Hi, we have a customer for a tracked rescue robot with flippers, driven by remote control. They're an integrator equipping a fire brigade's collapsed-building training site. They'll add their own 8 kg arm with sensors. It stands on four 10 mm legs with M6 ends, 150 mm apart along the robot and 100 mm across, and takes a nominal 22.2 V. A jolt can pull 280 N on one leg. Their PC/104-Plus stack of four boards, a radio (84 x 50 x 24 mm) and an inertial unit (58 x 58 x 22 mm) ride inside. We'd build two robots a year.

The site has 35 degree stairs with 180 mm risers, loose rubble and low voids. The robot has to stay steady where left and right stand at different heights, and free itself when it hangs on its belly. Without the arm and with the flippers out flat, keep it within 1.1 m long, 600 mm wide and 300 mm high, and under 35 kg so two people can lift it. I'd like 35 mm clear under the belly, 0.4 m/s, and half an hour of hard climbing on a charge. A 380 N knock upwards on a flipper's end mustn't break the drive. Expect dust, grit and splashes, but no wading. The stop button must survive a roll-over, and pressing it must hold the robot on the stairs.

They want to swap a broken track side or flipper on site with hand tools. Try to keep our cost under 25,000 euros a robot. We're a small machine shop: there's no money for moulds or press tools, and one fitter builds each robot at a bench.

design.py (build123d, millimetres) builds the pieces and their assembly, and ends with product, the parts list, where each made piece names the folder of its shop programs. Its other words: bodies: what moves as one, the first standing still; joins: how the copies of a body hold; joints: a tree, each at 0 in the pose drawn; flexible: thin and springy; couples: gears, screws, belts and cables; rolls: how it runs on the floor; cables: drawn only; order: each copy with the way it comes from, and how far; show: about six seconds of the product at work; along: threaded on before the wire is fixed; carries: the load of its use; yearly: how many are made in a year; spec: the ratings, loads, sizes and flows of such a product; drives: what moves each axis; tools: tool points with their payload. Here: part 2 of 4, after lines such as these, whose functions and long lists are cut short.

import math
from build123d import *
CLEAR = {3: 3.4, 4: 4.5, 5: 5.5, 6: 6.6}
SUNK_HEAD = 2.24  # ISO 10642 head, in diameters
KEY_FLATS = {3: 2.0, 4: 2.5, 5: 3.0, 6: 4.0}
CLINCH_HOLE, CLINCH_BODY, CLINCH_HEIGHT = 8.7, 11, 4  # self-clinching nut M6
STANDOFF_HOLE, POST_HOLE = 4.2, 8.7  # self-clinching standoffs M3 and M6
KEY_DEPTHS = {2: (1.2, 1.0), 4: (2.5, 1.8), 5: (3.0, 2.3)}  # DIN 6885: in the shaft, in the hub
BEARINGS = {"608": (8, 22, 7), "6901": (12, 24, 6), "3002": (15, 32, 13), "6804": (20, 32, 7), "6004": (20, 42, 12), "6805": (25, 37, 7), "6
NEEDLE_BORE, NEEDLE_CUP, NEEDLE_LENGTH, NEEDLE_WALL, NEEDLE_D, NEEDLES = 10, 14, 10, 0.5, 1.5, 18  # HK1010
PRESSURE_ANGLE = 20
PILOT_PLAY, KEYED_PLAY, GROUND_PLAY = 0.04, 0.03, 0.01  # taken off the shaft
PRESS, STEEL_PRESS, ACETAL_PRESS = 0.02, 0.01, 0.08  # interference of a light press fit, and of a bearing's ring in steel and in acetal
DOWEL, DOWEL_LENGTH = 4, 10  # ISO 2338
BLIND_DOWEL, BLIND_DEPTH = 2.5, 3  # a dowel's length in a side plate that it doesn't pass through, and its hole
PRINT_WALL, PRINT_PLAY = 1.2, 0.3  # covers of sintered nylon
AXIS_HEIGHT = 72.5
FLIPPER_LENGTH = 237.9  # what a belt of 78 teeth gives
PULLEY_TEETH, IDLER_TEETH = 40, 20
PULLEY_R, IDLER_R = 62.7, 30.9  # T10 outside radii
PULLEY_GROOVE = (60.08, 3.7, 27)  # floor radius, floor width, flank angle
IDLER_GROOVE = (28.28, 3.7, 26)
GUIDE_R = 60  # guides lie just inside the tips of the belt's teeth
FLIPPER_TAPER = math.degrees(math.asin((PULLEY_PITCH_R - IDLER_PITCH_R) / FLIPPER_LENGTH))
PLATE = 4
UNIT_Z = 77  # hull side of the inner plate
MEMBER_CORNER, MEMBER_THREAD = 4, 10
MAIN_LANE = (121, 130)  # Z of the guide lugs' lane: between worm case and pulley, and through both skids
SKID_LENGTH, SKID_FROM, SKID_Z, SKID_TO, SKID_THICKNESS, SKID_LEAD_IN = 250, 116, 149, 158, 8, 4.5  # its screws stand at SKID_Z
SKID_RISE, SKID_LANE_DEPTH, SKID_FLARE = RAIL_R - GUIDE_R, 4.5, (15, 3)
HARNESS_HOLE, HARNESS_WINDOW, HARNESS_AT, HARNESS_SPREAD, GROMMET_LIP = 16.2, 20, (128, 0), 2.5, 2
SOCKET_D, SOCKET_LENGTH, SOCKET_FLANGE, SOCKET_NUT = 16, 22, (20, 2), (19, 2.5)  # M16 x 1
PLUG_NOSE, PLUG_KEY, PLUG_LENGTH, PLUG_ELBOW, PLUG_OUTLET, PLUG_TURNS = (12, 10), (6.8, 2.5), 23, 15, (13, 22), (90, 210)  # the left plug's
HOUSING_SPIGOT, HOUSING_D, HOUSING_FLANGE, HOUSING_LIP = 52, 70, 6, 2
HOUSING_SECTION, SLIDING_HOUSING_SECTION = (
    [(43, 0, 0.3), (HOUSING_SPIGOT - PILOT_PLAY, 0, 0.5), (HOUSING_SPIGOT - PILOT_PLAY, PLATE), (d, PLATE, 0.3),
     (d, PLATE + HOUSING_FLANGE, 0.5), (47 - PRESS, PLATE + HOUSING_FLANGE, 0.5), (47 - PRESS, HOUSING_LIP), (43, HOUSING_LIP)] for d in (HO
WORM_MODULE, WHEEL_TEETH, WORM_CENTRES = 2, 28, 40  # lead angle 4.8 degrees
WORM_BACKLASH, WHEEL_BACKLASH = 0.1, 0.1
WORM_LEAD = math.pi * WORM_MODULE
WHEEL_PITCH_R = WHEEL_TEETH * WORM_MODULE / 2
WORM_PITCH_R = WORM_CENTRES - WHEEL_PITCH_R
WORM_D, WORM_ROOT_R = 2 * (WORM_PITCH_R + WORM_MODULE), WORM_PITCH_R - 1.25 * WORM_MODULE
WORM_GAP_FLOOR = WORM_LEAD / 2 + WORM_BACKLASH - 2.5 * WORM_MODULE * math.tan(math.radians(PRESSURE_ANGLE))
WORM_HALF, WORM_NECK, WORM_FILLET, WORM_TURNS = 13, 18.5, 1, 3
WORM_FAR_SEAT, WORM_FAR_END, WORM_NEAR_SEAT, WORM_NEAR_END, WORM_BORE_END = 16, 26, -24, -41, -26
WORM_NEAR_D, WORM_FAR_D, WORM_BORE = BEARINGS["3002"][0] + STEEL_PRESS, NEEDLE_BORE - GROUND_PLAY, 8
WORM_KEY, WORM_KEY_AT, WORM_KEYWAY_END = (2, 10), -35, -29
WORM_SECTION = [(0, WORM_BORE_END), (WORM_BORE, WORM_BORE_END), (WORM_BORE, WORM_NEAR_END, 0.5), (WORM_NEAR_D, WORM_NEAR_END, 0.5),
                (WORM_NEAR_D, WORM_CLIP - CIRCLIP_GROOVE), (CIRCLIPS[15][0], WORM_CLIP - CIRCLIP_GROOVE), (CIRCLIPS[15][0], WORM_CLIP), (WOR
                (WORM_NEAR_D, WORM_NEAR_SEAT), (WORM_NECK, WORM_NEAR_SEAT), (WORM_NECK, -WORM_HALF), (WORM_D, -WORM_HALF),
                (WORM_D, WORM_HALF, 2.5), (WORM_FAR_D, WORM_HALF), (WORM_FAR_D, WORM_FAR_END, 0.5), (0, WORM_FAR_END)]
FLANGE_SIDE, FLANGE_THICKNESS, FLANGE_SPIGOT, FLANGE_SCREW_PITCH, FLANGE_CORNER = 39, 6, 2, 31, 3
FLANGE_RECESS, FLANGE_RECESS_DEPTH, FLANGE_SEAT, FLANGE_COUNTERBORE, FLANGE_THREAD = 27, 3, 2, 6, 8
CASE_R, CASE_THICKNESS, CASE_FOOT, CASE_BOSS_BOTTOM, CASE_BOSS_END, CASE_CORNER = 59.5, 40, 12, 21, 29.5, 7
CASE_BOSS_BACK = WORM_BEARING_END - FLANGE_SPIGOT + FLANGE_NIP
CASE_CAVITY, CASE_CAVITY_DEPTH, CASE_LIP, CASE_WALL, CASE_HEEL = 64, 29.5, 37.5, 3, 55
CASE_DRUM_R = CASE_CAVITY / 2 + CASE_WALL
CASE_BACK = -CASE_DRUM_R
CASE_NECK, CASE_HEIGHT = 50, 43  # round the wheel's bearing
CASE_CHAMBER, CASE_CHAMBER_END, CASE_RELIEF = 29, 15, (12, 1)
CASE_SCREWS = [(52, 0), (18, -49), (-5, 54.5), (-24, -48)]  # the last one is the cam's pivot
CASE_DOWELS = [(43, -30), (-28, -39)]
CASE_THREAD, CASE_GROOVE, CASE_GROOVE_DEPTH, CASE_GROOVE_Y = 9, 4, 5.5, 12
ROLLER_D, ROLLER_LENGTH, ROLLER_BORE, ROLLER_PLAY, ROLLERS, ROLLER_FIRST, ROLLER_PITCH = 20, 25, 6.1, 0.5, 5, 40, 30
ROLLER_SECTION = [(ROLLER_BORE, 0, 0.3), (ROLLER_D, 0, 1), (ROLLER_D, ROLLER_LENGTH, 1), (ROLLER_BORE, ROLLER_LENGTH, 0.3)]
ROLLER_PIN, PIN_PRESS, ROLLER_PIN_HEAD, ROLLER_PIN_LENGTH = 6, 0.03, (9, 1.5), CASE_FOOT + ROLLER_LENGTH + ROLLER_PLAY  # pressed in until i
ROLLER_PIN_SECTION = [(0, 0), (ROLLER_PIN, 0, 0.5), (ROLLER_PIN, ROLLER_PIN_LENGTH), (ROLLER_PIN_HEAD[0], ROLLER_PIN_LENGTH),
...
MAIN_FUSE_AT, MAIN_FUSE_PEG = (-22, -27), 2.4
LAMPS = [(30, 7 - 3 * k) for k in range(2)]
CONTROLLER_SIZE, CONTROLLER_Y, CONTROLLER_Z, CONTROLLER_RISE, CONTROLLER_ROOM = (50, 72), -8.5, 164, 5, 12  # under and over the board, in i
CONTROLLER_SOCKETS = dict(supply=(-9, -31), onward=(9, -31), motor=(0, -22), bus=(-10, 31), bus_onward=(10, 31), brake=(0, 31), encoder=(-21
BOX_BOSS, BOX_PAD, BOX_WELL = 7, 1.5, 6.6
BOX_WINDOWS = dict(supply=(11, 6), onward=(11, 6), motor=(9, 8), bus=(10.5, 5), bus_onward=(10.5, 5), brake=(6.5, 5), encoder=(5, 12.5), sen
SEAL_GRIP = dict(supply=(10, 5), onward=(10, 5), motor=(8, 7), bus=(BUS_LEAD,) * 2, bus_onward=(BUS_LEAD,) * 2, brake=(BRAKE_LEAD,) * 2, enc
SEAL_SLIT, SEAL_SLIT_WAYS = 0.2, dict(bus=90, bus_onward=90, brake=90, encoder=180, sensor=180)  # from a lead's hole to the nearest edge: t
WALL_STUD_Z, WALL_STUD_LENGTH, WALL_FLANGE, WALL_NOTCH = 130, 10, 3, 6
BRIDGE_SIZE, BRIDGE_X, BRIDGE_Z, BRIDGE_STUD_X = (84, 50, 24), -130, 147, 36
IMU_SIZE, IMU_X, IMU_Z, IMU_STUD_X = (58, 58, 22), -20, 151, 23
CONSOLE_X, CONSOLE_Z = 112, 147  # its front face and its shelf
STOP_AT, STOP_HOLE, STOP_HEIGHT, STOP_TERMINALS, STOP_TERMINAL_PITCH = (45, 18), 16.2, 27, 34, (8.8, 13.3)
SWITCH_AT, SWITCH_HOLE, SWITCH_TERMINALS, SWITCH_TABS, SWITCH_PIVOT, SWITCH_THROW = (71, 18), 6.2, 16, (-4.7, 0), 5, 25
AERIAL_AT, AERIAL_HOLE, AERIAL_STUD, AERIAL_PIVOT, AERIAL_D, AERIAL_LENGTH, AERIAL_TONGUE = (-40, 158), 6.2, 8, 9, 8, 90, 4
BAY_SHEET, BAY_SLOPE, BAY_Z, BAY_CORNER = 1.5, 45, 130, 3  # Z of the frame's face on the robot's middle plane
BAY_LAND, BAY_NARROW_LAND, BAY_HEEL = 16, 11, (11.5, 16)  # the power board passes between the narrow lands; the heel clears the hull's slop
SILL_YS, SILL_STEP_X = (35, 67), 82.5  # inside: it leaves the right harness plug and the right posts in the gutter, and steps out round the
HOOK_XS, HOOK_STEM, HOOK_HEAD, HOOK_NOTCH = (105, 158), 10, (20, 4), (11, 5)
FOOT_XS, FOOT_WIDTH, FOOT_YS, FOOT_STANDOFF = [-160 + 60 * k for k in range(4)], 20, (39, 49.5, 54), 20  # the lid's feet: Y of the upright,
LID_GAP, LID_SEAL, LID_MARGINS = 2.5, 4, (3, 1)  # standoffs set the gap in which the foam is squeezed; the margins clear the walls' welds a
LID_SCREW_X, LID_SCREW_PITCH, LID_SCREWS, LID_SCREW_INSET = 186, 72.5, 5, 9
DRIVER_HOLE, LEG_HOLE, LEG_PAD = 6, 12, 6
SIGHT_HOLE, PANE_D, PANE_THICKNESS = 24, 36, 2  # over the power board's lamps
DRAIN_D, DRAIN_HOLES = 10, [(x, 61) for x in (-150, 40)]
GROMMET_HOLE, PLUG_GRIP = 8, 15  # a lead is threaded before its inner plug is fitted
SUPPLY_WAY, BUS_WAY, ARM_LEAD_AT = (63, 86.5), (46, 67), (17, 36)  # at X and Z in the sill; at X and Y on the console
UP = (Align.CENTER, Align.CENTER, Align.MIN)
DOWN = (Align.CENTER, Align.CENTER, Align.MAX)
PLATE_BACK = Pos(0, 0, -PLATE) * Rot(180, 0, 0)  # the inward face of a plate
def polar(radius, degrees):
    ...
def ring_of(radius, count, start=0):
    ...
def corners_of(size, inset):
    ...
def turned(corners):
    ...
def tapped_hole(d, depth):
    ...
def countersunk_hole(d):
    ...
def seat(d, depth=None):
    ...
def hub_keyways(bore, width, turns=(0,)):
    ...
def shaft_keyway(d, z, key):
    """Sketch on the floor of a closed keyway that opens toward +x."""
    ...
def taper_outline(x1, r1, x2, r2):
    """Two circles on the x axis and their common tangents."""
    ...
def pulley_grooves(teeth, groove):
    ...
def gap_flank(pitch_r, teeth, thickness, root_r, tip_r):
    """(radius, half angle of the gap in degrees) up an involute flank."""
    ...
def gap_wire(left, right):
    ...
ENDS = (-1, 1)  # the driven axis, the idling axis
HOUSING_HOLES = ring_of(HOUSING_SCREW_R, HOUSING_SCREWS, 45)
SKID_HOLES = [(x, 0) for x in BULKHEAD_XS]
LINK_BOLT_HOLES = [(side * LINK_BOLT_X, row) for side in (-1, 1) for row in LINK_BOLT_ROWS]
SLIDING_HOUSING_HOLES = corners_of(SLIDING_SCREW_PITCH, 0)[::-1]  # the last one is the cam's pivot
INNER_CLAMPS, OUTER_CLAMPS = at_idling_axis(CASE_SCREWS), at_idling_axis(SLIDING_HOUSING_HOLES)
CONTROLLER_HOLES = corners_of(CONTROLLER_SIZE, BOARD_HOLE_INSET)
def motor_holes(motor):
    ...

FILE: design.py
def skid_outlines(hand):
    """The skid, the part of it that lies under the teeth, and the lugs' lane with its flared mouths. y is hand times the unit's Z, from the screws."""
    low, high, lane_low, lane_high = (hand * (z - SKID_Z) for z in (SKID_FROM, SKID_TO, *MAIN_LANE))
    run, flare = SKID_FLARE
    wall = [(-SKID_LENGTH / 2 - run, 2 * flare), (run - SKID_LENGTH / 2, 0), (SKID_LENGTH / 2 - run, 0), (SKID_LENGTH / 2 + run, 2 * flare)]
    with BuildSketch() as outline:
        with Locations((0, (low + high) / 2)):
            Rectangle(SKID_LENGTH, abs(high - low))
    with BuildSketch() as land:
        with Locations((0, (lane_low + high + hand * run) / 2)):
            Rectangle(SKID_LENGTH + 2 * run, abs(high - lane_low) + run)
    with BuildSketch() as lane:
        Polygon(*([(x, lane_low - hand * out) for x, out in wall] + [(x, lane_high + hand * out) for x, out in wall[::-1]])[::hand], align=None)
    return outline.sketch, land.sketch, lane.sketch


def make_skid(hand):
    outline, land, lane = skid_outlines(hand)
    with BuildPart() as skid:
        extrude(Pos(0, 0, SKID_RISE) * outline, amount=-SKID_RISE - SKID_THICKNESS)
        chamfer(skid.edges().filter_by(Axis.Y).group_by(Axis.Z)[-1], SKID_LEAD_IN)
        extrude(land, amount=SKID_RISE, mode=Mode.SUBTRACT)
        extrude(lane, amount=SKID_LANE_DEPTH, both=True, mode=Mode.SUBTRACT)
        with Locations(*SKID_HOLES):
            countersunk_hole(4)
    return skid.part


def make_lower_skid():
    return make_skid(1)


def make_upper_skid():
    return make_skid(-1)


def make_sliding_housing():
    with BuildPart() as housing:
        revolve(turned(SLIDING_HOUSING_SECTION), Axis.Z)
        with Locations(*SLIDING_HOUSING_HOLES):
            Hole(4 / 2)
    return housing.part


def make_bearing_housing():
    with BuildPart() as housing:
        revolve(turned(HOUSING_SECTION), Axis.Z)
        with Locations(*HOUSING_HOLES):
            Hole(3 / 2)
    return housing.part


# ================================================================ Flipper drive
FLANGE_HOLES = corners_of((FLANGE_SCREW_PITCH, FLANGE_SCREW_PITCH), 0)
SENSOR_HOLES, SENSOR_BAR_HOLES = (ring_of(x, 2) for x in (SENSOR_SCREW_X, SENSOR_BAR_SCREW_X))
CASE_BAR_HOLES = ring_of(SENSOR_BAR_SCREW_X, 2, SENSOR_BAR_TURN)
ROLLER_HOLES = [polar(PULLEY_R - ROLLER_D / 2, ROLLER_FIRST - k * ROLLER_PITCH) for k in range(ROLLERS)]
COVER_HOLES = ring_of(COVER_SCREW_R, COVER_SCREWS, 180)


def case_outlines():
    """The case's foot, whose round nose carries the rollers, its body round wheel and worm, and the recess for the sensor's bar."""
    back = [(0, CASE_R), (CASE_BOSS_BACK, CASE_R), (CASE_BOSS_BACK, CASE_BOSS_BOTTOM), (CASE_BACK, CASE_BOSS_BOTTOM + CASE_BOSS_BACK - CASE_BACK)]
    with BuildSketch() as foot:
        with BuildLine():
            Polyline(*back, (CASE_BACK, -CASE_R), (0, -CASE_R))
            ThreePointArc((0, -CASE_R), (CASE_R, 0), (0, CASE_R))
        make_face()
        fillet(foot.vertices().filter_by(lambda v: abs(v.X - CASE_BACK) < 0.1), CASE_CORNER)
    heel = polar(CASE_DRUM_R, 180 + CASE_HEEL)
    low, high = ((CASE_BOSS_END, math.sqrt(r**2 - CASE_BOSS_END**2)) for r in (CASE_DRUM_R, CASE_R))
    with BuildSketch() as body:
        with BuildLine():
            Polyline(*back, (CASE_BACK, CASE_BACK * math.tan(math.radians(CASE_HEEL / 2))), heel)
            ThreePointArc(heel, (CASE_DRUM_R, 0), low)
            Line(low, high)
            RadiusArc(high, (0, CASE_R), -CASE_R)
        make_face()
        fillet([body.vertices().sort_by_distance(corner)[0] for corner in (back[-1], low)], CASE_CORNER)
    with BuildSketch() as recess:
        SlotOverall(*[size + SENSOR_BAR_PLAY for size in SENSOR_BAR], rotation=SENSOR_BAR_TURN)
    return foot.sketch, body.sketch, recess.sketch


def make_worm_case():  # packed with grease and closed by the inner side plate
    foot, body, recess = case_outlines()
    worm_face = Plane((CASE_BOSS_BACK, WORM_CENTRES, CASE_THICKNESS / 2), x_dir=(0, 1, 0), z_dir=(-1, 0, 0))
    with BuildPart() as case:
        extrude(foot, amount=CASE_FOOT, dir=(0, 0, 1))
        extrude(body, amount=CASE_THICKNESS, dir=(0, 0, 1))
        Cylinder(CASE_NECK / 2, CASE_HEIGHT, align=UP)
        Hole(CASE_CAVITY / 2, CASE_CAVITY_DEPTH)
        Hole(CASE_LIP / 2)
        with Locations((0, 0, CASE_HEIGHT)):
            seat(BEARINGS["6004"][1] - PRESS, BEARINGS["6004"][2])
        with Locations(worm_face):
            seat(BEARINGS["3002"][1] + GROUND_PLAY, WORM_NEAR_SEAT - CASE_BOSS_BACK)
            Hole(CASE_CHAMBER / 2, CASE_CHAMBER_END - CASE_BOSS_BACK)
            with Locations((0, 0, CASE_BOSS_BACK - CASE_CHAMBER_END)):
                seat(NEEDLE_CUP - PRESS, WORM_FAR_END - CASE_CHAMBER_END)
            Hole(CASE_RELIEF[0] / 2, WORM_FAR_END + CASE_RELIEF[1] - CASE_BOSS_BACK)
            with Locations(*FLANGE_HOLES):
                tapped_hole(3, FLANGE_THREAD)
        with Locations(*CASE_SCREWS):
            tapped_hole(4, CASE_THREAD)
        with Locations(*CASE_DOWELS):
            Hole((DOWEL - PRESS) / 2, DOWEL_LENGTH - BLIND_DOWEL)
        with Locations(*[(x, y, CASE_FOOT) for x, y in ROLLER_HOLES]):
            Hole((ROLLER_PIN - PIN_PRESS) / 2, CASE_FOOT)
        extrude(recess, amount=SENSOR_SEAT, mode=Mode.SUBTRACT)
        with Locations(*CASE_BAR_HOLES):
            tapped_hole(3, SENSOR_SEAT + SENSOR_BAR_THREAD)
        with Locations((CASE_BACK, CASE_GROOVE_Y)):
            Box(4 * CASE_GROOVE, CASE_GROOVE, CASE_GROOVE_DEPTH, align=UP, mode=Mode.SUBTRACT)  # way for the sensor's lead
    return case.part


def make_mirrored_worm_case():  # at the driven axis, where it also carries the gear cover
    with BuildPart() as case:
        add(mirror(make_worm_case(), Plane.YZ, mode=Mode.PRIVATE))
        with Locations(*[(x, y, CASE_THICKNESS) for x, y in COVER_HOLES]):
            tapped_hole(3, COVER_THREAD)
    return case.part


def make_belt_roller():
    with BuildPart() as roller:
        revolve(turned(ROLLER_SECTION), Axis.Z)
    return roller.part


def make_roller_pin():
    with BuildPart() as pin:
        revolve(turned(ROLLER_PIN_SECTION), Axis.Z)
    return pin.part


def make_sensor_bar():  # holds the angle sensor on the case, so that it stays on the axis when that slides
    with BuildPart() as bar:
        with BuildSketch():
            SlotOverall(*SENSOR_BAR)
        extrude(amount=-SENSOR_BAR_THICKNESS)
        with Locations(*SENSOR_HOLES, *SENSOR_BAR_HOLES):
            countersunk_hole(3)
    return bar.part


def make_motor_flange():
    with BuildPart() as flange:
        with BuildSketch():
            RectangleRounded(FLANGE_SIDE, FLANGE_SIDE, FLANGE_CORNER)
        extrude(amount=FLANGE_THICKNESS)
        with BuildSketch(Plane.XY.offset(FLANGE_THICKNESS)):
            Circle((BEARINGS["3002"][1] - PILOT_PLAY) / 2)
            for turn in (0, 90):
                Rectangle(FLANGE_SIDE, FLANGE_COUNTERBORE, rotation=turn, mode=Mode.SUBTRACT)
        extrude(amount=FLANGE_SPIGOT)  # clamps the outer ring of the worm's thrust bearing
        with Locations((0, 0, FLANGE_THICKNESS + FLANGE_SPIGOT)):
            CounterBoreHole(FLIPPER_MOTOR["pilot"][0] / 2, FLANGE_RECESS / 2, FLANGE_RECESS_DEPTH)
            with Locations(*motor_holes(FLIPPER_MOTOR)):
                CounterBoreHole(CLEAR[3] / 2, FLANGE_COUNTERBORE / 2, FLANGE_THICKNESS + FLANGE_SPIGOT - FLANGE_SEAT)
        with Locations(*FLANGE_HOLES):
            Hole(CLEAR[3] / 2)
    return flange.part


def circles(shape, d):
    return shape.edges().filter_by(GeomType.CIRCLE).filter_by(lambda edge: abs(2 * edge.radius - d) < 0.001).sort_by(Axis.Z)


def make_worm():  # single start, right-handed
    depth = WORM_D / 2 + 0.3 - WORM_ROOT_R
    mouth = WORM_GAP_FLOOR / 2 + depth * math.tan(math.radians(PRESSURE_ANGLE))
    with BuildPart() as turn:
        with BuildLine():
            Helix(WORM_LEAD, WORM_LEAD, WORM_ROOT_R)
        with BuildSketch(Plane.XZ):
            with Locations((WORM_ROOT_R, 0)):
                Polygon((0, -WORM_GAP_FLOOR / 2), (depth, -mouth), (depth, mouth), (0, WORM_GAP_FLOOR / 2), align=None)
        sweep(is_frenet=True)
    with BuildPart() as worm:
        revolve(turned(WORM_SECTION), Axis.Z)
        fillet([circles(worm, WORM_NECK)[-1], circles(worm, WORM_FAR_D)[0]], WORM_FILLET)
        for k in range(-WORM_TURNS, WORM_TURNS):
            add(Pos(0, 0, k * WORM_LEAD) * turn.part, mode=Mode.SUBTRACT)
        with Locations((0, 0, WORM_KEYWAY_END)):  # the motor's shaft slides in it, so that no thrust reaches the gearhead
            Box(WORM_BORE / 2 + KEY_DEPTHS[WORM_KEY[0]][1], WORM_KEY[0], WORM_KEYWAY_END - WORM_NEAR_END, align=(Align.MIN, Align.CENTER, Align.MAX), mode=Mode.SUBTRACT)
    return worm.part


def wheel_gap(z):
    """Across the worm wheel at z: the room that the worm's thread sweeps out between two teeth."""
    reach = WORM_D / 2 + 0.25 * WORM_MODULE
    floor = WORM_CENTRES - math.sqrt(reach**2 - z**2)

    def angles(r, side):
        for turn in (k / 400 for k in range(-240, 241)):
            below = WORM_CENTRES - r * math.cos(turn)
            if (worm_r := math.hypot(below, z)) <= reach + 1e-6:
                flank = (WORM_LEAD / 4 + WHEEL_BACKLASH / 2 + (WORM_PITCH_R - worm_r) * math.tan(math.radians(PRESSURE_ANGLE))
                         + side * WORM_LEAD * math.atan2(z, below) / math.tau)
                yield math.degrees(turn - (r * math.sin(turn) - flank) / WHEEL_PITCH_R)

    radii = [floor + (WHEEL_D / 2 + 0.3 - floor) * k / 5 for k in range(6)]
    return gap_wire(*[[Vector(*polar(r, side * max(angles(r, side))), z) for r in radii] for side in (1, -1)])


def make_worm_wheel():  # throated, right-handed
    gap = Solid.make_loft([wheel_gap((WHEEL_FACE + 1) * k / 6) for k in range(-3, 4)])
    with BuildPart() as wheel:
        revolve(turned(WHEEL_SECTION), Axis.Z)
        Torus(WORM_CENTRES, WORM_PITCH_R - WORM_MODULE, mode=Mode.SUBTRACT)
        with PolarLocations(0, WHEEL_TEETH):
            add(gap, mode=Mode.SUBTRACT)
    return wheel.part


def make_clutch_cone():  # slides on the shaft's hexagon
    with BuildPart() as cone:
        revolve(turned(CONE_SECTION), Axis.Z)
        extrude(hexagon(CONE_FLATS), amount=CONE_TO, mode=Mode.SUBTRACT)
    return cone.part

def make_flipper_shaft():
    with BuildPart() as shaft:
        revolve(turned(SHAFT_SECTION), Axis.Z)
        fillet(circles(shaft, SHAFT_WAIST), SHAFT_FILLET)
        with BuildSketch():
            Circle(SHAFT_D)
            RegularPolygon((CONE_FLATS - PILOT_PLAY) / 2, 6, major_radius=False, mode=Mode.SUBTRACT)
        extrude(amount=SHAFT_SHOULDER, mode=Mode.SUBTRACT)
        for turn in SHAFT_KEY_TURNS:
            extrude(Rot(0, 0, turn) * shaft_keyway(KEYED_D, SHAFT_KEY_Z, SHAFT_KEY), amount=SHAFT_KEY[0], mode=Mode.SUBTRACT)
        with Locations((0, 0, SHAFT_LENGTH)):
            tapped_hole(6, SHAFT_THREAD)
        tapped_hole(CLUTCH_THREAD, SHAFT_CLUTCH_THREAD)
    return shaft.part


def make_clutch_screw():  # its head loads the disc spring and keeps the sensor's magnet clear of the shaft's steel
    with BuildPart() as screw:
        revolve(turned(CLUTCH_SCREW_SECTION), Axis.Z)
        extrude(hexagon(CLUTCH_FLATS), amount=CLUTCH_LENGTH, both=True, mode=Mode.INTERSECT)
    return screw.part


# ================================================================ Track drive
PULLEY_SCREW_HOLES = ring_of(SLEEVE_SCREW_R, SLEEVE_SCREWS)
BEVEL_SCREW_HOLES = ring_of(SLEEVE_SCREW_R, SLEEVE_SCREWS, 180 / SLEEVE_SCREWS)


def make_drive_sleeve():
    with BuildPart() as sleeve:
        revolve(turned(SLEEVE_SECTION), Axis.Z)
        with Locations(*PULLEY_SCREW_HOLES, *BEVEL_SCREW_HOLES):
            Hole(4 / 2)
        extrude(shaft_keyway(SLEEVE_END, SLEEVE_KEY_Z, SLEEVE_KEY), amount=SLEEVE_KEY[0], mode=Mode.SUBTRACT)
    return sleeve.part


def make_main_pulley():
    with BuildPart() as pulley:
        revolve(turned(MAIN_PULLEY_SECTION), Axis.Z)
        extrude(pulley_grooves(PULLEY_TEETH, PULLEY_GROOVE), amount=MAIN_PULLEY_TO, both=True, mode=Mode.SUBTRACT)
        with Locations(*PULLEY_SCREW_HOLES):
            Hole(CLEAR[4] / 2)
    return pulley.part


def bevel_teeth(teeth, mate, shift):
    """For a straight bevel gear with its apex at the origin: a point of its cones, and the gap on +x."""
    cone = math.atan2(teeth, mate)
    pitch_r, pitch_z = BEVEL_MODULE * teeth / 2, BEVEL_MODULE * mate / 2
    small = 1 - BEVEL_FACE / math.hypot(pitch_r, pitch_z)

    def on_cone(height, at_small_end=False):
        size = small if at_small_end else 1
        return 2 * size * (pitch_r + height * math.cos(cone)), size * (pitch_z - height * math.sin(cone))

    virtual_r = pitch_r / math.cos(cone)
    thickness = BEVEL_MODULE * (math.pi / 2 + 2 * shift * math.tan(math.radians(PRESSURE_ANGLE))) - BEVEL_BACKLASH
    flank = gap_flank(virtual_r, teeth / math.cos(cone), thickness, virtual_r + BEVEL_MODULE * (shift - 1.25), virtual_r + BEVEL_MODULE * (shift + 1.15))
    ray = Vector(pitch_r, 0, pitch_z)
    sides = [[Vector(*polar(r * math.cos(cone), side * angle / math.cos(cone)), on_cone(r - virtual_r)[1]) for r, angle in flank] for side in (1, -1)]
    ends = [gap_wire(*[[p * (size * ray.dot(ray) / p.dot(ray)) for p in side] for side in sides]) for size in (small - 0.04, 1.03)]
    return on_cone, Solid.make_loft(ends, ruled=True)


def make_bevel_wheel():
    on_cone, gap = bevel_teeth(BEVEL_TEETH, PINION_TEETH, -BEVEL_SHIFT)
    tip = BEVEL_MODULE * (1 - BEVEL_SHIFT)
    with BuildPart() as wheel:
        revolve(turned([(BEVEL_BORE, BEVEL_WEB, 0.3), (on_cone(-8, True)[0], BEVEL_WEB), on_cone(-4, True), on_cone(tip, True), on_cone(tip), on_cone(-5),
                        (SLEEVE_FLANGE + 8, BEVEL_BACK), (BEVEL_BORE, BEVEL_BACK, 0.5)]), Axis.Z)
        with PolarLocations(0, BEVEL_TEETH):
            add(gap, mode=Mode.SUBTRACT)
        with Locations(*BEVEL_SCREW_HOLES):
            Hole(CLEAR[4] / 2)
    return wheel.part


def make_bevel_pinion():
    on_cone, gap = bevel_teeth(PINION_TEETH, BEVEL_TEETH, BEVEL_SHIFT)
    tip, bore = BEVEL_MODULE * (1 + BEVEL_SHIFT), TRACK_MOTOR["shaft"][0]
    with BuildPart() as pinion:
        revolve(turned([(bore, on_cone(-3.5, True)[1]), on_cone(-3.5, True), on_cone(tip, True), on_cone(tip), on_cone(-3.5),
                        (PINION_HUB, on_cone(-3.5)[1]), (PINION_HUB, PINION_END, 0.5), (bore, PINION_END, 0.5)]), Axis.Z)
        with PolarLocations(0, PINION_TEETH, 180 / PINION_TEETH):
            add(gap, mode=Mode.SUBTRACT)
        hub_keyways(bore, PINION_KEY[0])
        with Locations(Plane((PINION_HUB / 2, 0, PINION_SET_SCREW), z_dir=(1, 0, 0))):
            Hole(3 / 2, PINION_HUB / 2)
    return pinion.part


def make_pinion_housing():
    with BuildPart() as housing:
        revolve(turned(PINION_HOUSING_SECTION), Axis.Z)
        with Locations((PINION_HOUSING_FLAT, 0)):  # clears the main pulley
            Box(PINION_HOUSING_D, PINION_HOUSING_D, PINION_HOUSING_D, align=(Align.MIN, Align.CENTER, Align.CENTER), mode=Mode.SUBTRACT)
        with Locations(*motor_holes(TRACK_MOTOR)):
            Hole(CLEAR[4] / 2)
    return housing.part


def make_bevel_shim():
    with BuildPart() as shim:
        with BuildSketch():
            Circle(SLEEVE_FLANGE / 2)
            Circle(BEVEL_BORE / 2 + 0.3, mode=Mode.SUBTRACT)
            with Locations(*BEVEL_SCREW_HOLES, *PULLEY_SCREW_HOLES):
                Circle(CLEAR[4] / 2, mode=Mode.SUBTRACT)
        extrude(amount=BEVEL_SHIM)
    return shim.part


def pinion_hood(wall):
    """Along +x, with a flat roof that clears the main pulley's rim."""
    with BuildPart() as hood:
        revolve(turned([(0, COVER_HOOD[0][1]), *[(d + 2 * wall, z) for d, z in COVER_HOOD], (0, COVER_HOOD[-1][1])]), Axis.Z)
        split(bisect_by=Plane.YZ.offset(COVER_ROOF + wall - PINION_Z), keep=Keep.BOTTOM)
    return frame((0, 0, PINION_Z - COVER_Z), (0, 0, 1), (1, 0, 0)) * hood.part


def make_gear_cover():
    height, hood, room = MAIN_PULLEY_Z - COVER_GAP - COVER_Z, pinion_hood(PRINT_WALL), pinion_hood(0)
    with BuildPart() as cover:
        Cylinder(COVER_BORE / 2 + PRINT_WALL, height, align=UP)
        add(hood)
        with Locations((0, 0, PRINT_WALL)):
            Cylinder(COVER_BORE / 2, height, align=UP, mode=Mode.SUBTRACT)
        add(room, mode=Mode.SUBTRACT)
        Hole(CASE_NECK / 2 + PRINT_PLAY)
        with Locations(*COVER_HOLES):
            Hole(CLEAR[3] / 2)
    return cover.part


# ================================================================ Flipper
TIP_HOLES = ring_of(TIP_SCREW_R, TIP_SCREWS)
HUB_HOLES = ring_of(HUB_SCREW_R, HUB_SCREWS)
HUB_DOWELS = ring_of(HUB_SCREW_R, 2, 90)  # under the cap
GUIDE_HOLES = [((k - (SPACERS - 1) / 2) * SPACER_PITCH, 0) for k in range(SPACERS)]
GUIDE_AT = Vector(SPACER_FIRST + SPACER_PITCH * (SPACERS - 1) / 2, SPACER_OFFSET).rotate(Axis.Z, -FLIPPER_TAPER)
SPACER_HOLES = [(GUIDE_AT.X + x, side * (GUIDE_AT.Y + y)) for side in (1, -1) for x, y in (polar(along, -FLIPPER_TAPER) for along, _ in GUIDE_HOLES)]
TIP_SLOTS = [((FLIPPER_LENGTH, 0), TIP_BOSS + 0.3)] + [((FLIPPER_LENGTH + x, y), CLEAR[3]) for x, y in TIP_HOLES]


def flipper_plate_outline(window_x):
    window_r = WINDOW_R - (WINDOW_R - WINDOW_END_R) * (window_x - WINDOW_X) / (WINDOW_END_X - WINDOW_X)
    outside = taper_outline(0, FLIPPER_PLATE_R, FLIPPER_LENGTH, FLIPPER_PLATE_R - PULLEY_R + IDLER_R)
    window = taper_outline(window_x, window_r, WINDOW_END_X, WINDOW_END_R)
    with BuildSketch() as outline:
        add(outside)
        add(window, mode=Mode.SUBTRACT)
    return outline.sketch


def tip_slots():
    with BuildSketch() as slots:
        for at, width in TIP_SLOTS:
            with Locations(at):
                SlotCenterToCenter(TIP_TRAVEL, width)
    return slots.sketch


def make_flipper_outer_plate():
    with BuildPart() as plate:
        extrude(flipper_plate_outline(WINDOW_X), amount=-PLATE)
        extrude(tip_slots(), amount=-PLATE, mode=Mode.SUBTRACT)  # under the screw heads
        with Locations(PLATE_BACK):
            seat(HUB_SPIGOT)
        with Locations(*HUB_HOLES):
            Hole(CLEAR[4] / 2)
        with Locations(*HUB_DOWELS):
            Hole(DOWEL / 2)
        with Locations(*SPACER_HOLES):
            countersunk_hole(3)
    return plate.part


def make_flipper_inner_plate():
    with BuildPart() as plate:
        extrude(flipper_plate_outline(INNER_WINDOW_X), amount=-PLATE)
        extrude(tip_slots(), amount=-PLATE, mode=Mode.SUBTRACT)  # under the screw heads
        with Locations(PLATE_BACK):
            seat(HOUSING_SPIGOT)
        with Locations(*SPACER_HOLES, *HOUSING_HOLES):
            countersunk_hole(3)
    return plate.part


SPACER_SECTION = [(0, 0), (SPACER_D, 0, 0.4), (SPACER_D, FLIPPER_GAP, 0.4), (0, FLIPPER_GAP)]


def make_flipper_spacer():
    with BuildPart() as spacer:
        revolve(turned(SPACER_SECTION), Axis.Z)
        with Locations((0, 0, 0), (0, 0, FLIPPER_GAP)):
            tapped_hole(3, SPACER_THREAD)
    return spacer.part


def guide_outline():
    face = GUIDE_R - SPACER_OFFSET
    with BuildSketch() as outline:
        with Locations((0, face)):
            RectangleRounded(GUIDE_LENGTH, GUIDE_SKIN, 2, align=(Align.CENTER, Align.MAX))
        with Locations(*GUIDE_HOLES):
            Circle(GUIDE_BOSS / 2)
            Rectangle(GUIDE_BOSS, face, align=(Align.CENTER, Align.MIN))
        fillet([v for v in outline.vertices() if abs(v.Y - face + GUIDE_SKIN) < 0.01 and abs(v.X) < GUIDE_LENGTH / 2 - 3], face - GUIDE_SKIN - 0.2)
    return outline.sketch


def make_flipper_guide():
    with BuildPart() as guide:
        extrude(guide_outline(), amount=(FLIPPER_GAP - GUIDE_PLAY) / 2, both=True)
        with Locations(*GUIDE_HOLES):
            Hole((SPACER_D + GUIDE_PLAY) / 2)
        with BuildSketch(Plane.XZ.offset(-GUIDE_REBATE)):  # the lane of the belt's lugs, with a lead-in at each end
            half = [(GUIDE_LENGTH / 2, -FLIPPER_GAP / 2), (GUIDE_LENGTH / 2, FLIPPER_LANE[1] + GUIDE_LEAD_IN), (GUIDE_LENGTH / 2 - GUIDE_LEAD_IN, FLIPPER_LANE[1])]
            Polygon(*half, *[(-x, z) for x, z in half[::-1]], align=None)
        extrude(amount=-GUIDE_BOSS, mode=Mode.SUBTRACT)
    return guide.part


def make_root_pulley():
    with BuildPart() as pulley:
        revolve(turned(ROOT_PULLEY_SECTION), Axis.Z)
        extrude(pulley_grooves(PULLEY_TEETH, PULLEY_GROOVE), amount=RIM_TO, both=True, mode=Mode.SUBTRACT)
        hub_keyways(SLEEVE_END, SLEEVE_KEY[0])
    return pulley.part


def make_flipper_hub():
    with BuildPart() as hub:
        revolve(turned(HUB_SECTION), Axis.Z)
        hub_keyways(KEYED_D, SHAFT_KEY[0], SHAFT_KEY_TURNS)
        with Locations(*[(x, y, HUB_LENGTH - PLATE) for x, y in HUB_HOLES]):
            Hole(4 / 2, HUB_FLANGE + 0.1)
        with Locations(*[(x, y, HUB_LENGTH - PLATE) for x, y in HUB_DOWELS]):
            Hole((DOWEL - PRESS) / 2, HUB_FLANGE + 0.1)
    return hub.part


def make_hub_cap():
    with BuildPart() as cap:
        revolve(turned(CAP_SECTION), Axis.Z)
        with Locations(*HUB_HOLES):
            Hole(CLEAR[4] / 2)
    return cap.part


def make_tip_idler():
    with BuildPart() as idler:
        revolve(turned(IDLER_SECTION), Axis.Z)
        extrude(pulley_grooves(IDLER_TEETH, IDLER_GROOVE), amount=RIM_TO, both=True, mode=Mode.SUBTRACT)
    return idler.part


def make_tip_axle():
    with BuildPart() as axle:
        revolve(turned(AXLE_SECTION), Axis.Z)
    return axle.part


def make_axle_carrier():
    with BuildPart() as carrier:
        revolve(turned(CARRIER_SECTION), Axis.Z)
        with Locations(*TIP_HOLES):
            Hole(3 / 2)
    return carrier.part


# ================================================================ Control body
HULL_SCREW_HOLES = [(end * LINK_X, side * POST_Y) for end in ENDS for side in (-1, 1)]
COMPUTER_HOLES = [(PC104_CORNER[0] + x, PC104_CORNER[1] + y) for x, y in PC104_HOLES]
POWER_BOARD_HOLES = [(POWER_BOARD_AT[0] + x, POWER_BOARD_AT[1] + y) for x, y in corners_of(POWER_BOARD_SIZE, BOARD_HOLE_INSET)]
TRAY_SCREW_HOLES = corners_of(TRAY_SCREW_PITCH, 0)
TRAY_HOLES = [(x, BATTERY_Y + y) for x, y in TRAY_SCREW_HOLES]
WALL_HOLES = [(x + side * spread, WALL_STUD_Z) for x, spread in ((BRIDGE_X, BRIDGE_STUD_X), (IMU_X, IMU_STUD_X)) for side in (-1, 1)]


def on_rear_wall(at):
    """z points out of the hull and x down."""
    return Plane((HULL_LENGTH / 2, *at), x_dir=(0, 0, -1), z_dir=(1, 0, 0)).location


def hull_outline(inset=0.0):
    """The hull from the side, with y up from its bottom: upright ends that slope in at 45 degrees below the knee."""
    knee, shift = HULL_KNEE - HULL_BOTTOM, inset * math.tan(math.radians(22.5))
    half = [(HULL_LENGTH / 2 - knee - shift, inset), (HULL_LENGTH / 2 - inset, knee + shift), (HULL_LENGTH / 2 - inset, HULL_TOP - HULL_BOTTOM)]
    with BuildSketch() as outline:
        Polygon(*half, *[(-x, y) for x, y in half[::-1]], align=None)
        fillet(outline.vertices().filter_by(lambda v: v.Y < 2 * knee), HULL_BEND + HULL_SHEET - inset)
    return outline.sketch


def make_hull_pan():
    with BuildPart() as pan:
        extrude(Plane.XZ * hull_outline(), amount=-WALL_Y, both=True)
        extrude(Plane.XZ * hull_outline(HULL_SHEET), amount=-WALL_Y, both=True, mode=Mode.SUBTRACT)
        for holes, d in ((HULL_SCREW_HOLES, POST_HOLE), (COMPUTER_HOLES + POWER_BOARD_HOLES + TRAY_HOLES + FOOT_HOLES, STANDOFF_HOLE), (DRAIN_HOLES, DRAIN_D)):
            with Locations(*holes):
                Hole(d / 2, 2 * HULL_SHEET)
        with Locations(Pos(0, 0, -HULL_BOTTOM) * on_rear_wall(AERIAL_AT)):
            Hole(AERIAL_HOLE / 2, 2 * HULL_SHEET)
    return pan.part


def hull_side_outline(idling_end):
    """With the holes that face a track unit's socket and its hidden clamp screw."""
    outline = hull_outline()
    with BuildSketch() as side:
        add(outline)
        for (x, y), d in ((HARNESS_AT, HARNESS_WINDOW), (INNER_CLAMPS[2], HULL_KEY_HOLE)):
            with Locations((idling_end * x, AXIS_HEIGHT + y - HULL_BOTTOM)):
                Circle(d / 2, mode=Mode.SUBTRACT)
    return side.sketch


def make_hull_side():
    with BuildPart() as side:
        extrude(hull_side_outline(-1), amount=HULL_SHEET)
    return side.part


def make_hull_equipment_side():
    with BuildPart() as side:
        extrude(hull_side_outline(1), amount=HULL_SHEET)
        with Locations(*[(x, z - HULL_BOTTOM) for x, z in WALL_HOLES]):
            Hole(3 / 2)  # for flush clinch studs
    return side.part


def down_slope(y, depth=0.0):
    """How far down the bay's slope the robot's Y lies, at a depth under the frame's face."""
    return (y + depth * SLOPE_SIN) / SLOPE_COS


SLOPE_COS, SLOPE_SIN = polar(1, BAY_SLOPE)
SLOPE_TAN = SLOPE_SIN / SLOPE_COS
BAY_END, BAY_HEAD, BAY_EDGES, BAY_NOTCH = HULL_LENGTH / 2 - HULL_SHEET, down_slope(WALL_Y, BAY_SHEET), [down_slope(y) for y in SILL_YS], (BAY_Z - CONSOLE_Z) / SLOPE_SIN
SILL_TOPS = [BAY_Z - y * SLOPE_TAN for y in SILL_YS]
LID_MIDDLE, LID_TOP = LID_GAP + BAY_SHEET / 2, LID_GAP + BAY_SHEET
HOOK_Z = SILL_TOPS[1] + LID_TOP / SLOPE_COS
LID_SCREW_XS = [LID_SCREW_PITCH * k - LID_SCREW_X for k in range(LID_SCREWS)]
LID_HOLES = [(x, BAY_HEAD + LID_SCREW_INSET) for x in LID_SCREW_XS] + [(x, BAY_NOTCH + LID_SCREW_INSET) for x in (-LID_SCREW_X, LID_SCREW_XS[-1], LID_SCREW_X)]
FOOT_HOLES, FOOT_Z = [(x, FOOT_YS[1]) for x in FOOT_XS], HULL_BOTTOM + FOOT_STANDOFF
LEFT_POSTS = HULL_SCREW_HOLES[::2]
SCREWS_UNDER_FRAME = COMPUTER_HOLES[::2] + TRAY_HOLES[::2] + POWER_BOARD_HOLES[1::2]
SIGHT_AT = (POWER_BOARD_AT[0] + LAMPS[0][0], down_slope(POWER_BOARD_AT[1] + LAMPS[0][1], -LID_MIDDLE))
CONSOLE_LENGTH, CONSOLE_DEPTH = BAY_END - CONSOLE_X, (BAY_NOTCH - BAY_HEAD) * SLOPE_COS
AERIAL_LEAD_AT = (POWER_BOARD_HOLES[2][0] - CONSOLE_X, POWER_BOARD_HOLES[2][1] - WALL_Y)  # over a screw of the power board, which is driven through this hole
CONSOLE_HOLES = [(STOP_AT, STOP_HOLE), (SWITCH_AT, SWITCH_HOLE), (AERIAL_LEAD_AT, GROMMET_HOLE), (ARM_LEAD_AT, HULL_KEY_HOLE)]


def make_switch_console():  # a shelf below z = 0 and a cheek folded up at x = 0, which close the notch in the bay's frame
    height = HULL_BEND + CONSOLE_DEPTH * SLOPE_TAN
    with BuildPart() as console:
        with BuildSketch(Plane.XZ):
            for inset, mode in ((0, Mode.ADD), (HULL_SHEET, Mode.SUBTRACT)):
                with Locations((inset, inset - HULL_SHEET)):
                    RectangleRounded(2 * CONSOLE_LENGTH, 2 * height, HULL_BEND + HULL_SHEET - inset, align=Align.MIN, mode=mode)
        extrude(amount=-CONSOLE_DEPTH)
        with BuildSketch(Plane.YZ):
            Polygon((0, -HULL_SHEET), (CONSOLE_DEPTH, -HULL_SHEET), (CONSOLE_DEPTH, HULL_BEND), (0, height), align=None)
        extrude(amount=CONSOLE_LENGTH, mode=Mode.INTERSECT)
        for at, d in CONSOLE_HOLES:
            with Locations(at):
                Hole(d / 2)
    return console.part


def sill_hooks():
    """The T-shaped hooks on the sill's low run, at X and Z. The lid's lowest edge lies under their arms."""
    with BuildSketch() as hooks:
        with Locations(*[(x, HOOK_Z) for x in HOOK_XS]):
            RectangleRounded(*HOOK_HEAD, 1, align=(Align.CENTER, Align.MIN))
            Rectangle(HOOK_STEM, 2 * LID_TOP, align=(Align.CENTER, Align.MAX))
    return hooks.sketch


def make_bay_sill():  # stands on the hull's floor from end to end, in the robot's frame
    (near, far), (high, low) = SILL_YS, SILL_TOPS
    with BuildPart() as sill:
        with BuildSketch():
            Polygon((-BAY_END, near), (SILL_STEP_X, near), (SILL_STEP_X, far), (BAY_END, far), (BAY_END, far + BAY_SHEET), (SILL_STEP_X - BAY_SHEET, far + BAY_SHEET),
                    (SILL_STEP_X - BAY_SHEET, near + BAY_SHEET), (-BAY_END, near + BAY_SHEET), align=None)
            for ys, radius in (((near, far + BAY_SHEET), HULL_BEND + BAY_SHEET), ((near + BAY_SHEET, far), HULL_BEND)):
                fillet([v for v in vertices() if abs(v.X) < BAY_END and round(v.Y, 3) in ys], radius)
        extrude(amount=high)
        with BuildSketch(Plane.YZ):
            Polygon((near + BAY_SHEET + HULL_BEND, high), (far - HULL_BEND, low), (-WALL_Y, low), (-WALL_Y, high), align=None)
        extrude(amount=BAY_END, mode=Mode.SUBTRACT)
        extrude(Pos(0, 0, HULL_BOTTOM) * (Plane.XZ * hull_outline(HULL_SHEET)), amount=WALL_Y, both=True, mode=Mode.INTERSECT)
        extrude(Plane.XZ.offset(-far) * sill_hooks(), amount=BAY_SHEET, dir=(0, 1, 0))
        with BuildSketch(Plane.XZ):
            with Locations(SUPPLY_WAY, BUS_WAY):
                Circle(GROMMET_HOLE / 2)
        extrude(amount=WALL_Y, mode=Mode.SUBTRACT)
    return sill.part


def bay_outline(margin=0.0, step_margin=0.0):
    """In the frame's face, with y down the slope: a margin inside the end walls and the console, and another inside the sill's step."""
    end, step, cheek, notch, (near, far) = BAY_END - margin, SILL_STEP_X + step_margin, CONSOLE_X - margin, BAY_NOTCH + margin, BAY_EDGES
    with BuildSketch() as outline:
        Polygon((-end, BAY_HEAD), (cheek, BAY_HEAD), (cheek, notch), (end, notch), (end, far - BAY_HEEL[1]), (end - BAY_HEEL[0], far), (step, far), (step, near), (-end, near), align=None)
        fillet([v for v in outline.vertices() if margin or math.isclose(v.X, step)], BAY_CORNER)
    return outline.sketch

def bay_opening():
    front, cheek, rear, step = BAY_LAND - BAY_END, CONSOLE_X - BAY_LAND, BAY_END - BAY_NARROW_LAND, SILL_STEP_X + BAY_NARROW_LAND
    head, notch, (near, far) = BAY_HEAD + BAY_LAND, BAY_NOTCH + BAY_LAND, (y - BAY_LAND for y in BAY_EDGES)
    with BuildSketch() as opening:
        Polygon((front, head), (cheek, head), (cheek, notch), (rear, notch), (rear, far), (step, far), (step, near), (front, near), align=None)
        fillet(opening.vertices(), BAY_CORNER)
    return opening.sketch


def upright_ways(points, d, depth, margin=0.0):
    """Slots that pass an upright rod through a sloped sheet whose middle lies at a depth under the frame's face."""
    with BuildSketch() as slots:
        with Locations(*[(x, down_slope(y, depth)) for x, y in points]):
            SlotOverall(down_slope(d, BAY_SHEET) + 2 * margin, d + 2 * margin, rotation=90)
    return slots.sketch


def bay_frame_outline():
    outline, opening, ways = bay_outline(), bay_opening(), upright_ways(SCREWS_UNDER_FRAME, DRIVER_HOLE, BAY_SHEET / 2)
    with BuildSketch() as blank:
        add(outline)
        add([opening, ways], mode=Mode.SUBTRACT)
        with Locations(*[(x, down_slope(y, BAY_SHEET / 2)) for x, y in SCREWS_UNDER_FRAME if y < 0]):
            Rectangle(DRIVER_HOLE, BAY_LAND, align=(Align.CENTER, Align.MIN), mode=Mode.SUBTRACT)  # the upper slots run out into the opening
    return blank.sketch


def make_bay_frame():  # z = 0 is its face; a straight driver reaches the screws below it through slots, which the lid's seal closes
    with BuildPart() as bay_frame:
        extrude(bay_frame_outline(), amount=-BAY_SHEET)
        with Locations(*LID_HOLES):
            Hole(STANDOFF_HOLE / 2)
    return bay_frame.part


def lid_outline():
    outline, ways = bay_outline(*LID_MARGINS), upright_ways(LEFT_POSTS, LEG_HOLE, -LID_MIDDLE)
    with BuildSketch() as blank:
        add(outline)
        add(ways, mode=Mode.SUBTRACT)
        with Locations(SIGHT_AT):
            Circle(SIGHT_HOLE / 2, mode=Mode.SUBTRACT)
        with Locations(*[(x, BAY_EDGES[1]) for x in HOOK_XS]):
            RectangleRounded(HOOK_NOTCH[0], 2 * HOOK_NOTCH[1], 1, mode=Mode.SUBTRACT)
    return blank.sketch


def foot_line():
    """The corners of a foot's middle line, at Y and Z on the lid: on from its edge, down past the sill and out onto a standoff."""
    knee = Vector(down_slope(FOOT_YS[0], -LID_MIDDLE), BAY_SHEET / 2)
    drop = BAY_Z - knee.X * SLOPE_SIN + LID_MIDDLE * SLOPE_COS - FOOT_Z - BAY_SHEET / 2
    heel = knee + polar(drop, BAY_SLOPE - 90)
    return [Vector(BAY_EDGES[0], knee.Y), knee, heel, heel + polar(FOOT_YS[2] - FOOT_YS[0], BAY_SLOPE)]


def make_bay_lid():  # hooked under the sill, swung down and screwed; the arm's two left legs pass through it
    with BuildPart() as lid:
        extrude(lid_outline(), amount=BAY_SHEET)
        with BuildSketch(*[Plane.YZ.offset(x) for x in FOOT_XS]):
            with BuildLine():
                FilletPolyline(*foot_line(), radius=HULL_BEND + BAY_SHEET / 2)
            trace(line_width=BAY_SHEET)
        extrude(amount=FOOT_WIDTH / 2, both=True)
        with Locations(*[LID.inverse() * place for place in LID_SCREW_PLACES]):
            Hole(CLEAR[3] / 2, 2 * BAY_SHEET)
    return lid.part


def make_lamp_window():  # bonded under the lid with silicone
    with BuildPart() as pane:
        with BuildSketch():
            Circle(PANE_D / 2)
        extrude(amount=PANE_THICKNESS)
    return pane.part


def make_bay_seal():  # self-adhesive closed-cell EPDM under the lid; two pads close the legs' slots, and are punched to grip the legs when the arm is fitted
    with BuildPart() as seal:
        extrude(lid_outline(), amount=LID_SEAL)
        extrude(bay_opening(), amount=LID_SEAL, mode=Mode.SUBTRACT)
        extrude(upright_ways(LEFT_POSTS, LEG_HOLE, -LID_MIDDLE, LEG_PAD), amount=LID_SEAL)
        with Locations(*LID_HOLES):
            Hole(STANDOFF_HOLE / 2)
    return seal.part


def link_outline(corner=LINK_CORNER):
    with BuildSketch() as outline:
        Rectangle(LINK_WEB, 2 * UNIT_Z)
        with GridLocations(0, 2 * UNIT_Z - LINK_FOOT_THICKNESS, 1, 2):
            Rectangle(LINK_FOOT, LINK_FOOT_THICKNESS)
        fillet(outline.vertices().filter_by(lambda v: abs(v.X) < LINK_WEB), corner)
    return outline.sketch


def link_foot(side):
    """On the face that meets a side plate, level with the middle of the web; y points up."""
    return Plane((0, side * UNIT_Z, 0), x_dir=(-side, 0, 0), z_dir=(0, side, 0)).location


def make_body_link():  # a web between two deep feet, all ramped underneath to slide over debris
    with BuildPart() as link:
        extrude(link_outline(), amount=LINK_HEIGHT / 2, both=True)
        with Locations(*[(0, side * (UNIT_Z - LINK_FOOT_THICKNESS / 2), LINK_HEIGHT / 2) for side in (-1, 1)]):
            Box(LINK_FOOT, LINK_FOOT_THICKNESS, LINK_FOOT_HEIGHT, align=DOWN)
        chamfer(link.edges().group_by(Axis.Z)[0].filter_by(Axis.Y), LINK_FOOT_RAMP)
        with BuildSketch(Plane.XY.offset(-LINK_HEIGHT / 2)):
            with GridLocations(LINK_WEB + 2, 0, 2, 1):
                SlotCenterToCenter(2 * LINK_RAMP_END, 2 * (LINK_RAMP + 1), rotation=90)
        extrude(amount=LINK_RAMP + 0.5, taper=45, mode=Mode.SUBTRACT)
        with Locations(*[Pos(0, side * POST_Y, -LINK_HEIGHT / 2) * Rot(180, 0, 0) for side in (-1, 1)]):
            countersunk_hole(6)
        with Locations(*map(link_foot, (-1, 1))):
            Hole(LINK_DOWEL / 2, LINK_DOWEL_DEPTH)
            with Locations(*LINK_BOLT_HOLES):
                Hole(CLEAR[6] / 2, LINK_FOOT_THICKNESS + 1)
    return link.part


TRAY_LENGTH, TRAY_WIDTH = BATTERY_SIZE[0] + TRAY_PLAY + 2 * HULL_SHEET, 2 * BATTERY_SIZE[1]


def make_battery_tray():  # its upturned ends stop the packs, and the straps pass under it
    with BuildPart() as tray:
        with BuildSketch(Plane.XZ):
            for inset, mode in ((0, Mode.ADD), (HULL_SHEET, Mode.SUBTRACT)):
                with Locations((0, inset)):
                    RectangleRounded(TRAY_LENGTH - 2 * inset, 2 * TRAY_STOP, HULL_BEND + HULL_SHEET - inset, align=(Align.CENTER, Align.MIN), mode=mode)
            Rectangle(TRAY_LENGTH, 2 * TRAY_STOP, mode=Mode.INTERSECT)
        extrude(amount=TRAY_WIDTH / 2, both=True)
        with Locations(*[(x, y, HULL_SHEET) for x, y in TRAY_SCREW_HOLES]):
            countersunk_hole(3)
    return tray.part


def make_battery_pad():
    with BuildPart() as pad:
        with BuildSketch():
            RectangleRounded(BATTERY_SIZE[0] - 2 * HULL_BEND, TRAY_WIDTH - 2, MEMBER_CORNER)
            with Locations(*TRAY_SCREW_HOLES):
                Circle(4, mode=Mode.SUBTRACT)  # over the tray's screws
        extrude(amount=PAD_THICKNESS)
    return pad.part


def bare_board(size):
    with BuildPart() as board:
        with BuildSketch():
            RectangleRounded(*size, BOARD_CORNER)
            with Locations(*corners_of(size, BOARD_HOLE_INSET)):
                Circle(BOARD_HOLE / 2, mode=Mode.SUBTRACT)
        extrude(amount=BOARD)
    return board.part


def make_motor_controller():
    return bare_board(CONTROLLER_SIZE)


def box_outline(inset=0.0, wells=False):
    """Round a controller's board; the lid's corners are cut back for the screws."""
    margin = PRINT_PLAY + PRINT_WALL - inset
    with BuildSketch() as outline:
        RectangleRounded(*[size + 2 * margin for size in CONTROLLER_SIZE], BOARD_CORNER + margin)
        if wells:
            with Locations(*corners_of(CONTROLLER_SIZE, BOARD_HOLE_INSET - BOX_WELL / 2)):
                RectangleRounded(2 * (BOX_WELL + inset), 2 * (BOX_WELL + inset), BOX_WELL / 2 + inset, mode=Mode.SUBTRACT)
    return outline.sketch


def make_controller_tray():  # z = 0 is the board's underside
    with BuildPart() as tray:
        extrude(Pos(0, 0, BOARD) * box_outline(), amount=-BOARD - CONTROLLER_RISE)
        extrude(Pos(0, 0, BOARD) * box_outline(PRINT_WALL), amount=PRINT_WALL - BOARD - CONTROLLER_RISE, mode=Mode.SUBTRACT)
        with Locations(*CONTROLLER_HOLES):
            Cylinder(BOX_BOSS / 2, CONTROLLER_RISE, align=DOWN)
            Hole(CLEAR[3] / 2)
    return tray.part


def make_controller_lid():  # z = 0 is the board's top; its rim is bedded on the tray's in silicone
    with BuildPart() as lid:
        extrude(box_outline(), amount=BOX_PAD)
        extrude(box_outline(wells=True), amount=CONTROLLER_ROOM + PRINT_WALL)
        extrude(box_outline(PRINT_WALL, wells=True), amount=CONTROLLER_ROOM, mode=Mode.SUBTRACT)
        with BuildSketch(Plane.XY.offset(CONTROLLER_ROOM)):
            for name, size in BOX_WINDOWS.items():
                with Locations(CONTROLLER_SOCKETS[name]):
                    RectangleRounded(*size, 0.5)
        extrude(amount=PRINT_WALL, mode=Mode.SUBTRACT)
        with Locations(*CONTROLLER_HOLES):
            Hole(CLEAR[3] / 2)
    return lid.part


def make_controller_seal():  # closed-cell foam on the lid, which closes round each plug or lead; a spare hole keeps its slug
    with BuildPart() as seal:
        with BuildSketch():
            add(box_outline(wells=True))
            for name, (length, width) in SEAL_GRIP.items():
                with Locations(CONTROLLER_SOCKETS[name]):
                    if length > width:
                        RectangleRounded(length, width, 1, mode=Mode.SUBTRACT)
                    else:
                        Circle(width / 2, mode=Mode.SUBTRACT)
                        Rectangle(CONTROLLER_SIZE[0] / 2, SEAL_SLIT, rotation=SEAL_SLIT_WAYS[name], align=(Align.MIN, Align.CENTER), mode=Mode.SUBTRACT)
        extrude(amount=PAD_THICKNESS)
    return seal.part


def make_power_board():
    with BuildPart() as board:
        add(bare_board(POWER_BOARD_SIZE))
        with Locations(MAIN_FUSE_AT):
            Hole(MAIN_FUSE_PEG / 2)
    return board.part


# ================================================================ Bought parts
def make_screw(head, d, length):
    """A socket screw: head is "sunk" (ISO 10642), "button" (ISO 7380), "cap" (ISO 4762) or "set" (ISO 4026)."""
    button = {3: 5.7, 4: 7.6, 5: 9.5, 6: 10.5}[d]
    cap = {3: 5.5, 4: 7, 5: 8.5, 6: 10}[d]
    top = {"sunk": 0, "button": 0.55 * d, "cap": d, "set": 0}[head]
    with BuildPart() as screw:
        with BuildSketch(Plane.XZ):
            with BuildLine():
                Polyline((0, top), (0, -length), (0.4 * d, -length), (d / 2, 0.1 * d - length))
                if head == "sunk":
                    Polyline((d / 2, 0.1 * d - length), (d / 2, (1 - SUNK_HEAD) * d / 2), (SUNK_HEAD * d / 2, 0), (0, 0))
                elif head == "button":
                    Polyline((d / 2, 0.1 * d - length), (d / 2, 0), (button / 2, 0), (button / 2, 0.08 * d))
                    RadiusArc((button / 2, 0.08 * d), (0.4 * d, top), -0.9 * d)
                    Line((0.4 * d, top), (0, top))
                elif head == "cap":
                    Polyline((d / 2, 0.1 * d - length), (d / 2, 0), (cap / 2, 0), (cap / 2, 0.9 * d), (cap / 2 - 0.1 * d, top), (0, top))
                else:
                    Polyline((d / 2, 0.1 * d - length), (d / 2, 0), (0, 0))
            make_face()
        revolve(axis=Axis.Z)
        with BuildSketch(Plane.XY.offset(top)):
            RegularPolygon((KEY_FLATS[d] + {"cap": 0.5, "set": -0.5}.get(head, 0)) / 2, 6, major_radius=False)
        extrude(amount=-0.4 * d, mode=Mode.SUBTRACT)
    return screw.part


def hexagon(flats):
    with BuildSketch() as outline:
        RegularPolygon(flats / 2, 6, major_radius=False)
    return outline.sketch


def make_wall_nut():  # ISO 10511 M3
    with BuildPart() as nut:
        extrude(hexagon(5.5), amount=2.4)
        revolve(turned([(0, 2.4), (5.2, 2.4), (5.2, 4, 0.4), (0, 4)]), Axis.Z)
        Hole(1.5)
    return nut.part


def make_stud(d, length):
    with BuildPart() as stud:
        Cylinder(d / 2, length, align=UP)
        chamfer(stud.edges().group_by(Axis.Z)[-1], 0.12 * d)
    return stud.part


def make_clinch_nut():
    with BuildPart() as nut:
        revolve(turned([(6, -0.9), (CLINCH_HOLE, -0.9), (CLINCH_HOLE, 0), (CLINCH_BODY, 0), (CLINCH_BODY, CLINCH_HEIGHT), (6, CLINCH_HEIGHT)]), Axis.Z)
    return nut.part


def make_thin_nut(d, flats, height):
    with BuildPart() as nut:
        extrude(hexagon(flats), amount=height)
        Hole(d / 2)
    return nut.part


def make_disc_spring():  # as pressed
    bore, outside, thickness = DISC_SPRING
    with BuildPart() as spring:
        revolve(turned([(bore, 0), (outside, DISC_FITTED - thickness), (outside, DISC_FITTED), (bore, thickness)]), Axis.Z)
    return spring.part


def make_harness_socket():  # its flange bears on z = 0; latch and contacts are left out
    (flange, height), (bore, depth) = SOCKET_FLANGE, PLUG_NOSE
    with BuildPart() as socket:
        revolve(turned([(0, depth - height), (bore, depth - height), (bore, -height, 0.4), (flange, -height, 0.5), (flange, 0), (SOCKET_D, 0),
                        (SOCKET_D, SOCKET_LENGTH, 0.6), (0, SOCKET_LENGTH)]), Axis.Z)
        with Locations((0, 0, -height)):
            Box(*[size + PILOT_PLAY for size in PLUG_KEY], depth, align=(Align.MIN, Align.CENTER, Align.MIN), mode=Mode.SUBTRACT)
    return socket.part


def make_harness_plug():  # its nose points to +z and its outlet to +x
    nose, depth = PLUG_NOSE
    with BuildPart() as plug:
        revolve(turned([(0, depth), (nose - PILOT_PLAY, depth, 0.5), (nose - PILOT_PLAY, 0), (SOCKET_D, 0, 0.5), (SOCKET_D, -PLUG_LENGTH, 1), (0, -PLUG_LENGTH)]), Axis.Z)
        Box(*PLUG_KEY, depth - 1, align=(Align.MIN, Align.CENTER, Align.MIN))
        with BuildSketch(Plane.YZ):
            with Locations((0, -PLUG_ELBOW)):
                Circle(PLUG_OUTLET[0] / 2)
        extrude(amount=PLUG_OUTLET[1])
    return plug.part


def make_tube(bore, outside, length):
    with BuildPart() as tube:
        Cylinder(outside / 2, length, align=UP)
        Hole(bore / 2)
    return tube.part


def make_pin(d, length, edge):
    with BuildPart() as pin:
        Cylinder(d / 2, length, align=UP)
        chamfer(pin.edges().filter_by(GeomType.CIRCLE), edge)
    return pin.part


def make_key(width, length):
    with BuildPart() as key:
        with BuildSketch():
            SlotOverall(length, width)
        extrude(amount=width)
        chamfer(key.edges().group_by(Axis.Z)[0] + key.edges().group_by(Axis.Z)[-1], 0.25)
    return key.part


def make_bearing_ring(size, which):
    bore, outside, width = BEARINGS[size]
    land = bore + 0.32 * (outside - bore)
    race = [(land, width / 2 - 1), (land - 1, width / 2 - 1), (land - 1, width / 2 + 1), (land, width / 2 + 1)]
    with BuildPart() as ring:
        if which == "inner":
            revolve(turned([(bore, 0, 0.3), (land, 0), *race, (land, width), (bore, width, 0.3)]), Axis.Z)
        else:  # with the balls, which run in the inner ring's race, and the seals, which lie below the faces
            seal, balls = outside - (land - bore), [(d + 0.1, z + math.copysign(0.04, width / 2 - z)) for d, z in race[::-1]]
            revolve(turned([(land + 0.1, 0.4), (seal, 0.4), (seal, 0), (outside, 0, 0.3), (outside, width, 0.3), (seal, width), (seal, width - 0.4), (land + 0.1, width - 0.4), *balls]), Axis.Z)
    return ring.part


def make_needle_cup():
    with BuildPart() as cup:
        Cylinder(NEEDLE_CUP / 2, NEEDLE_LENGTH)
        fillet(cup.edges().filter_by(GeomType.CIRCLE), 0.8 * NEEDLE_WALL)
        Cylinder(NEEDLE_CUP / 2 - NEEDLE_WALL, NEEDLE_LENGTH - 2 * NEEDLE_WALL, mode=Mode.SUBTRACT)
        Hole(NEEDLE_BORE / 2 + 0.2 * NEEDLE_D)
    return cup.part
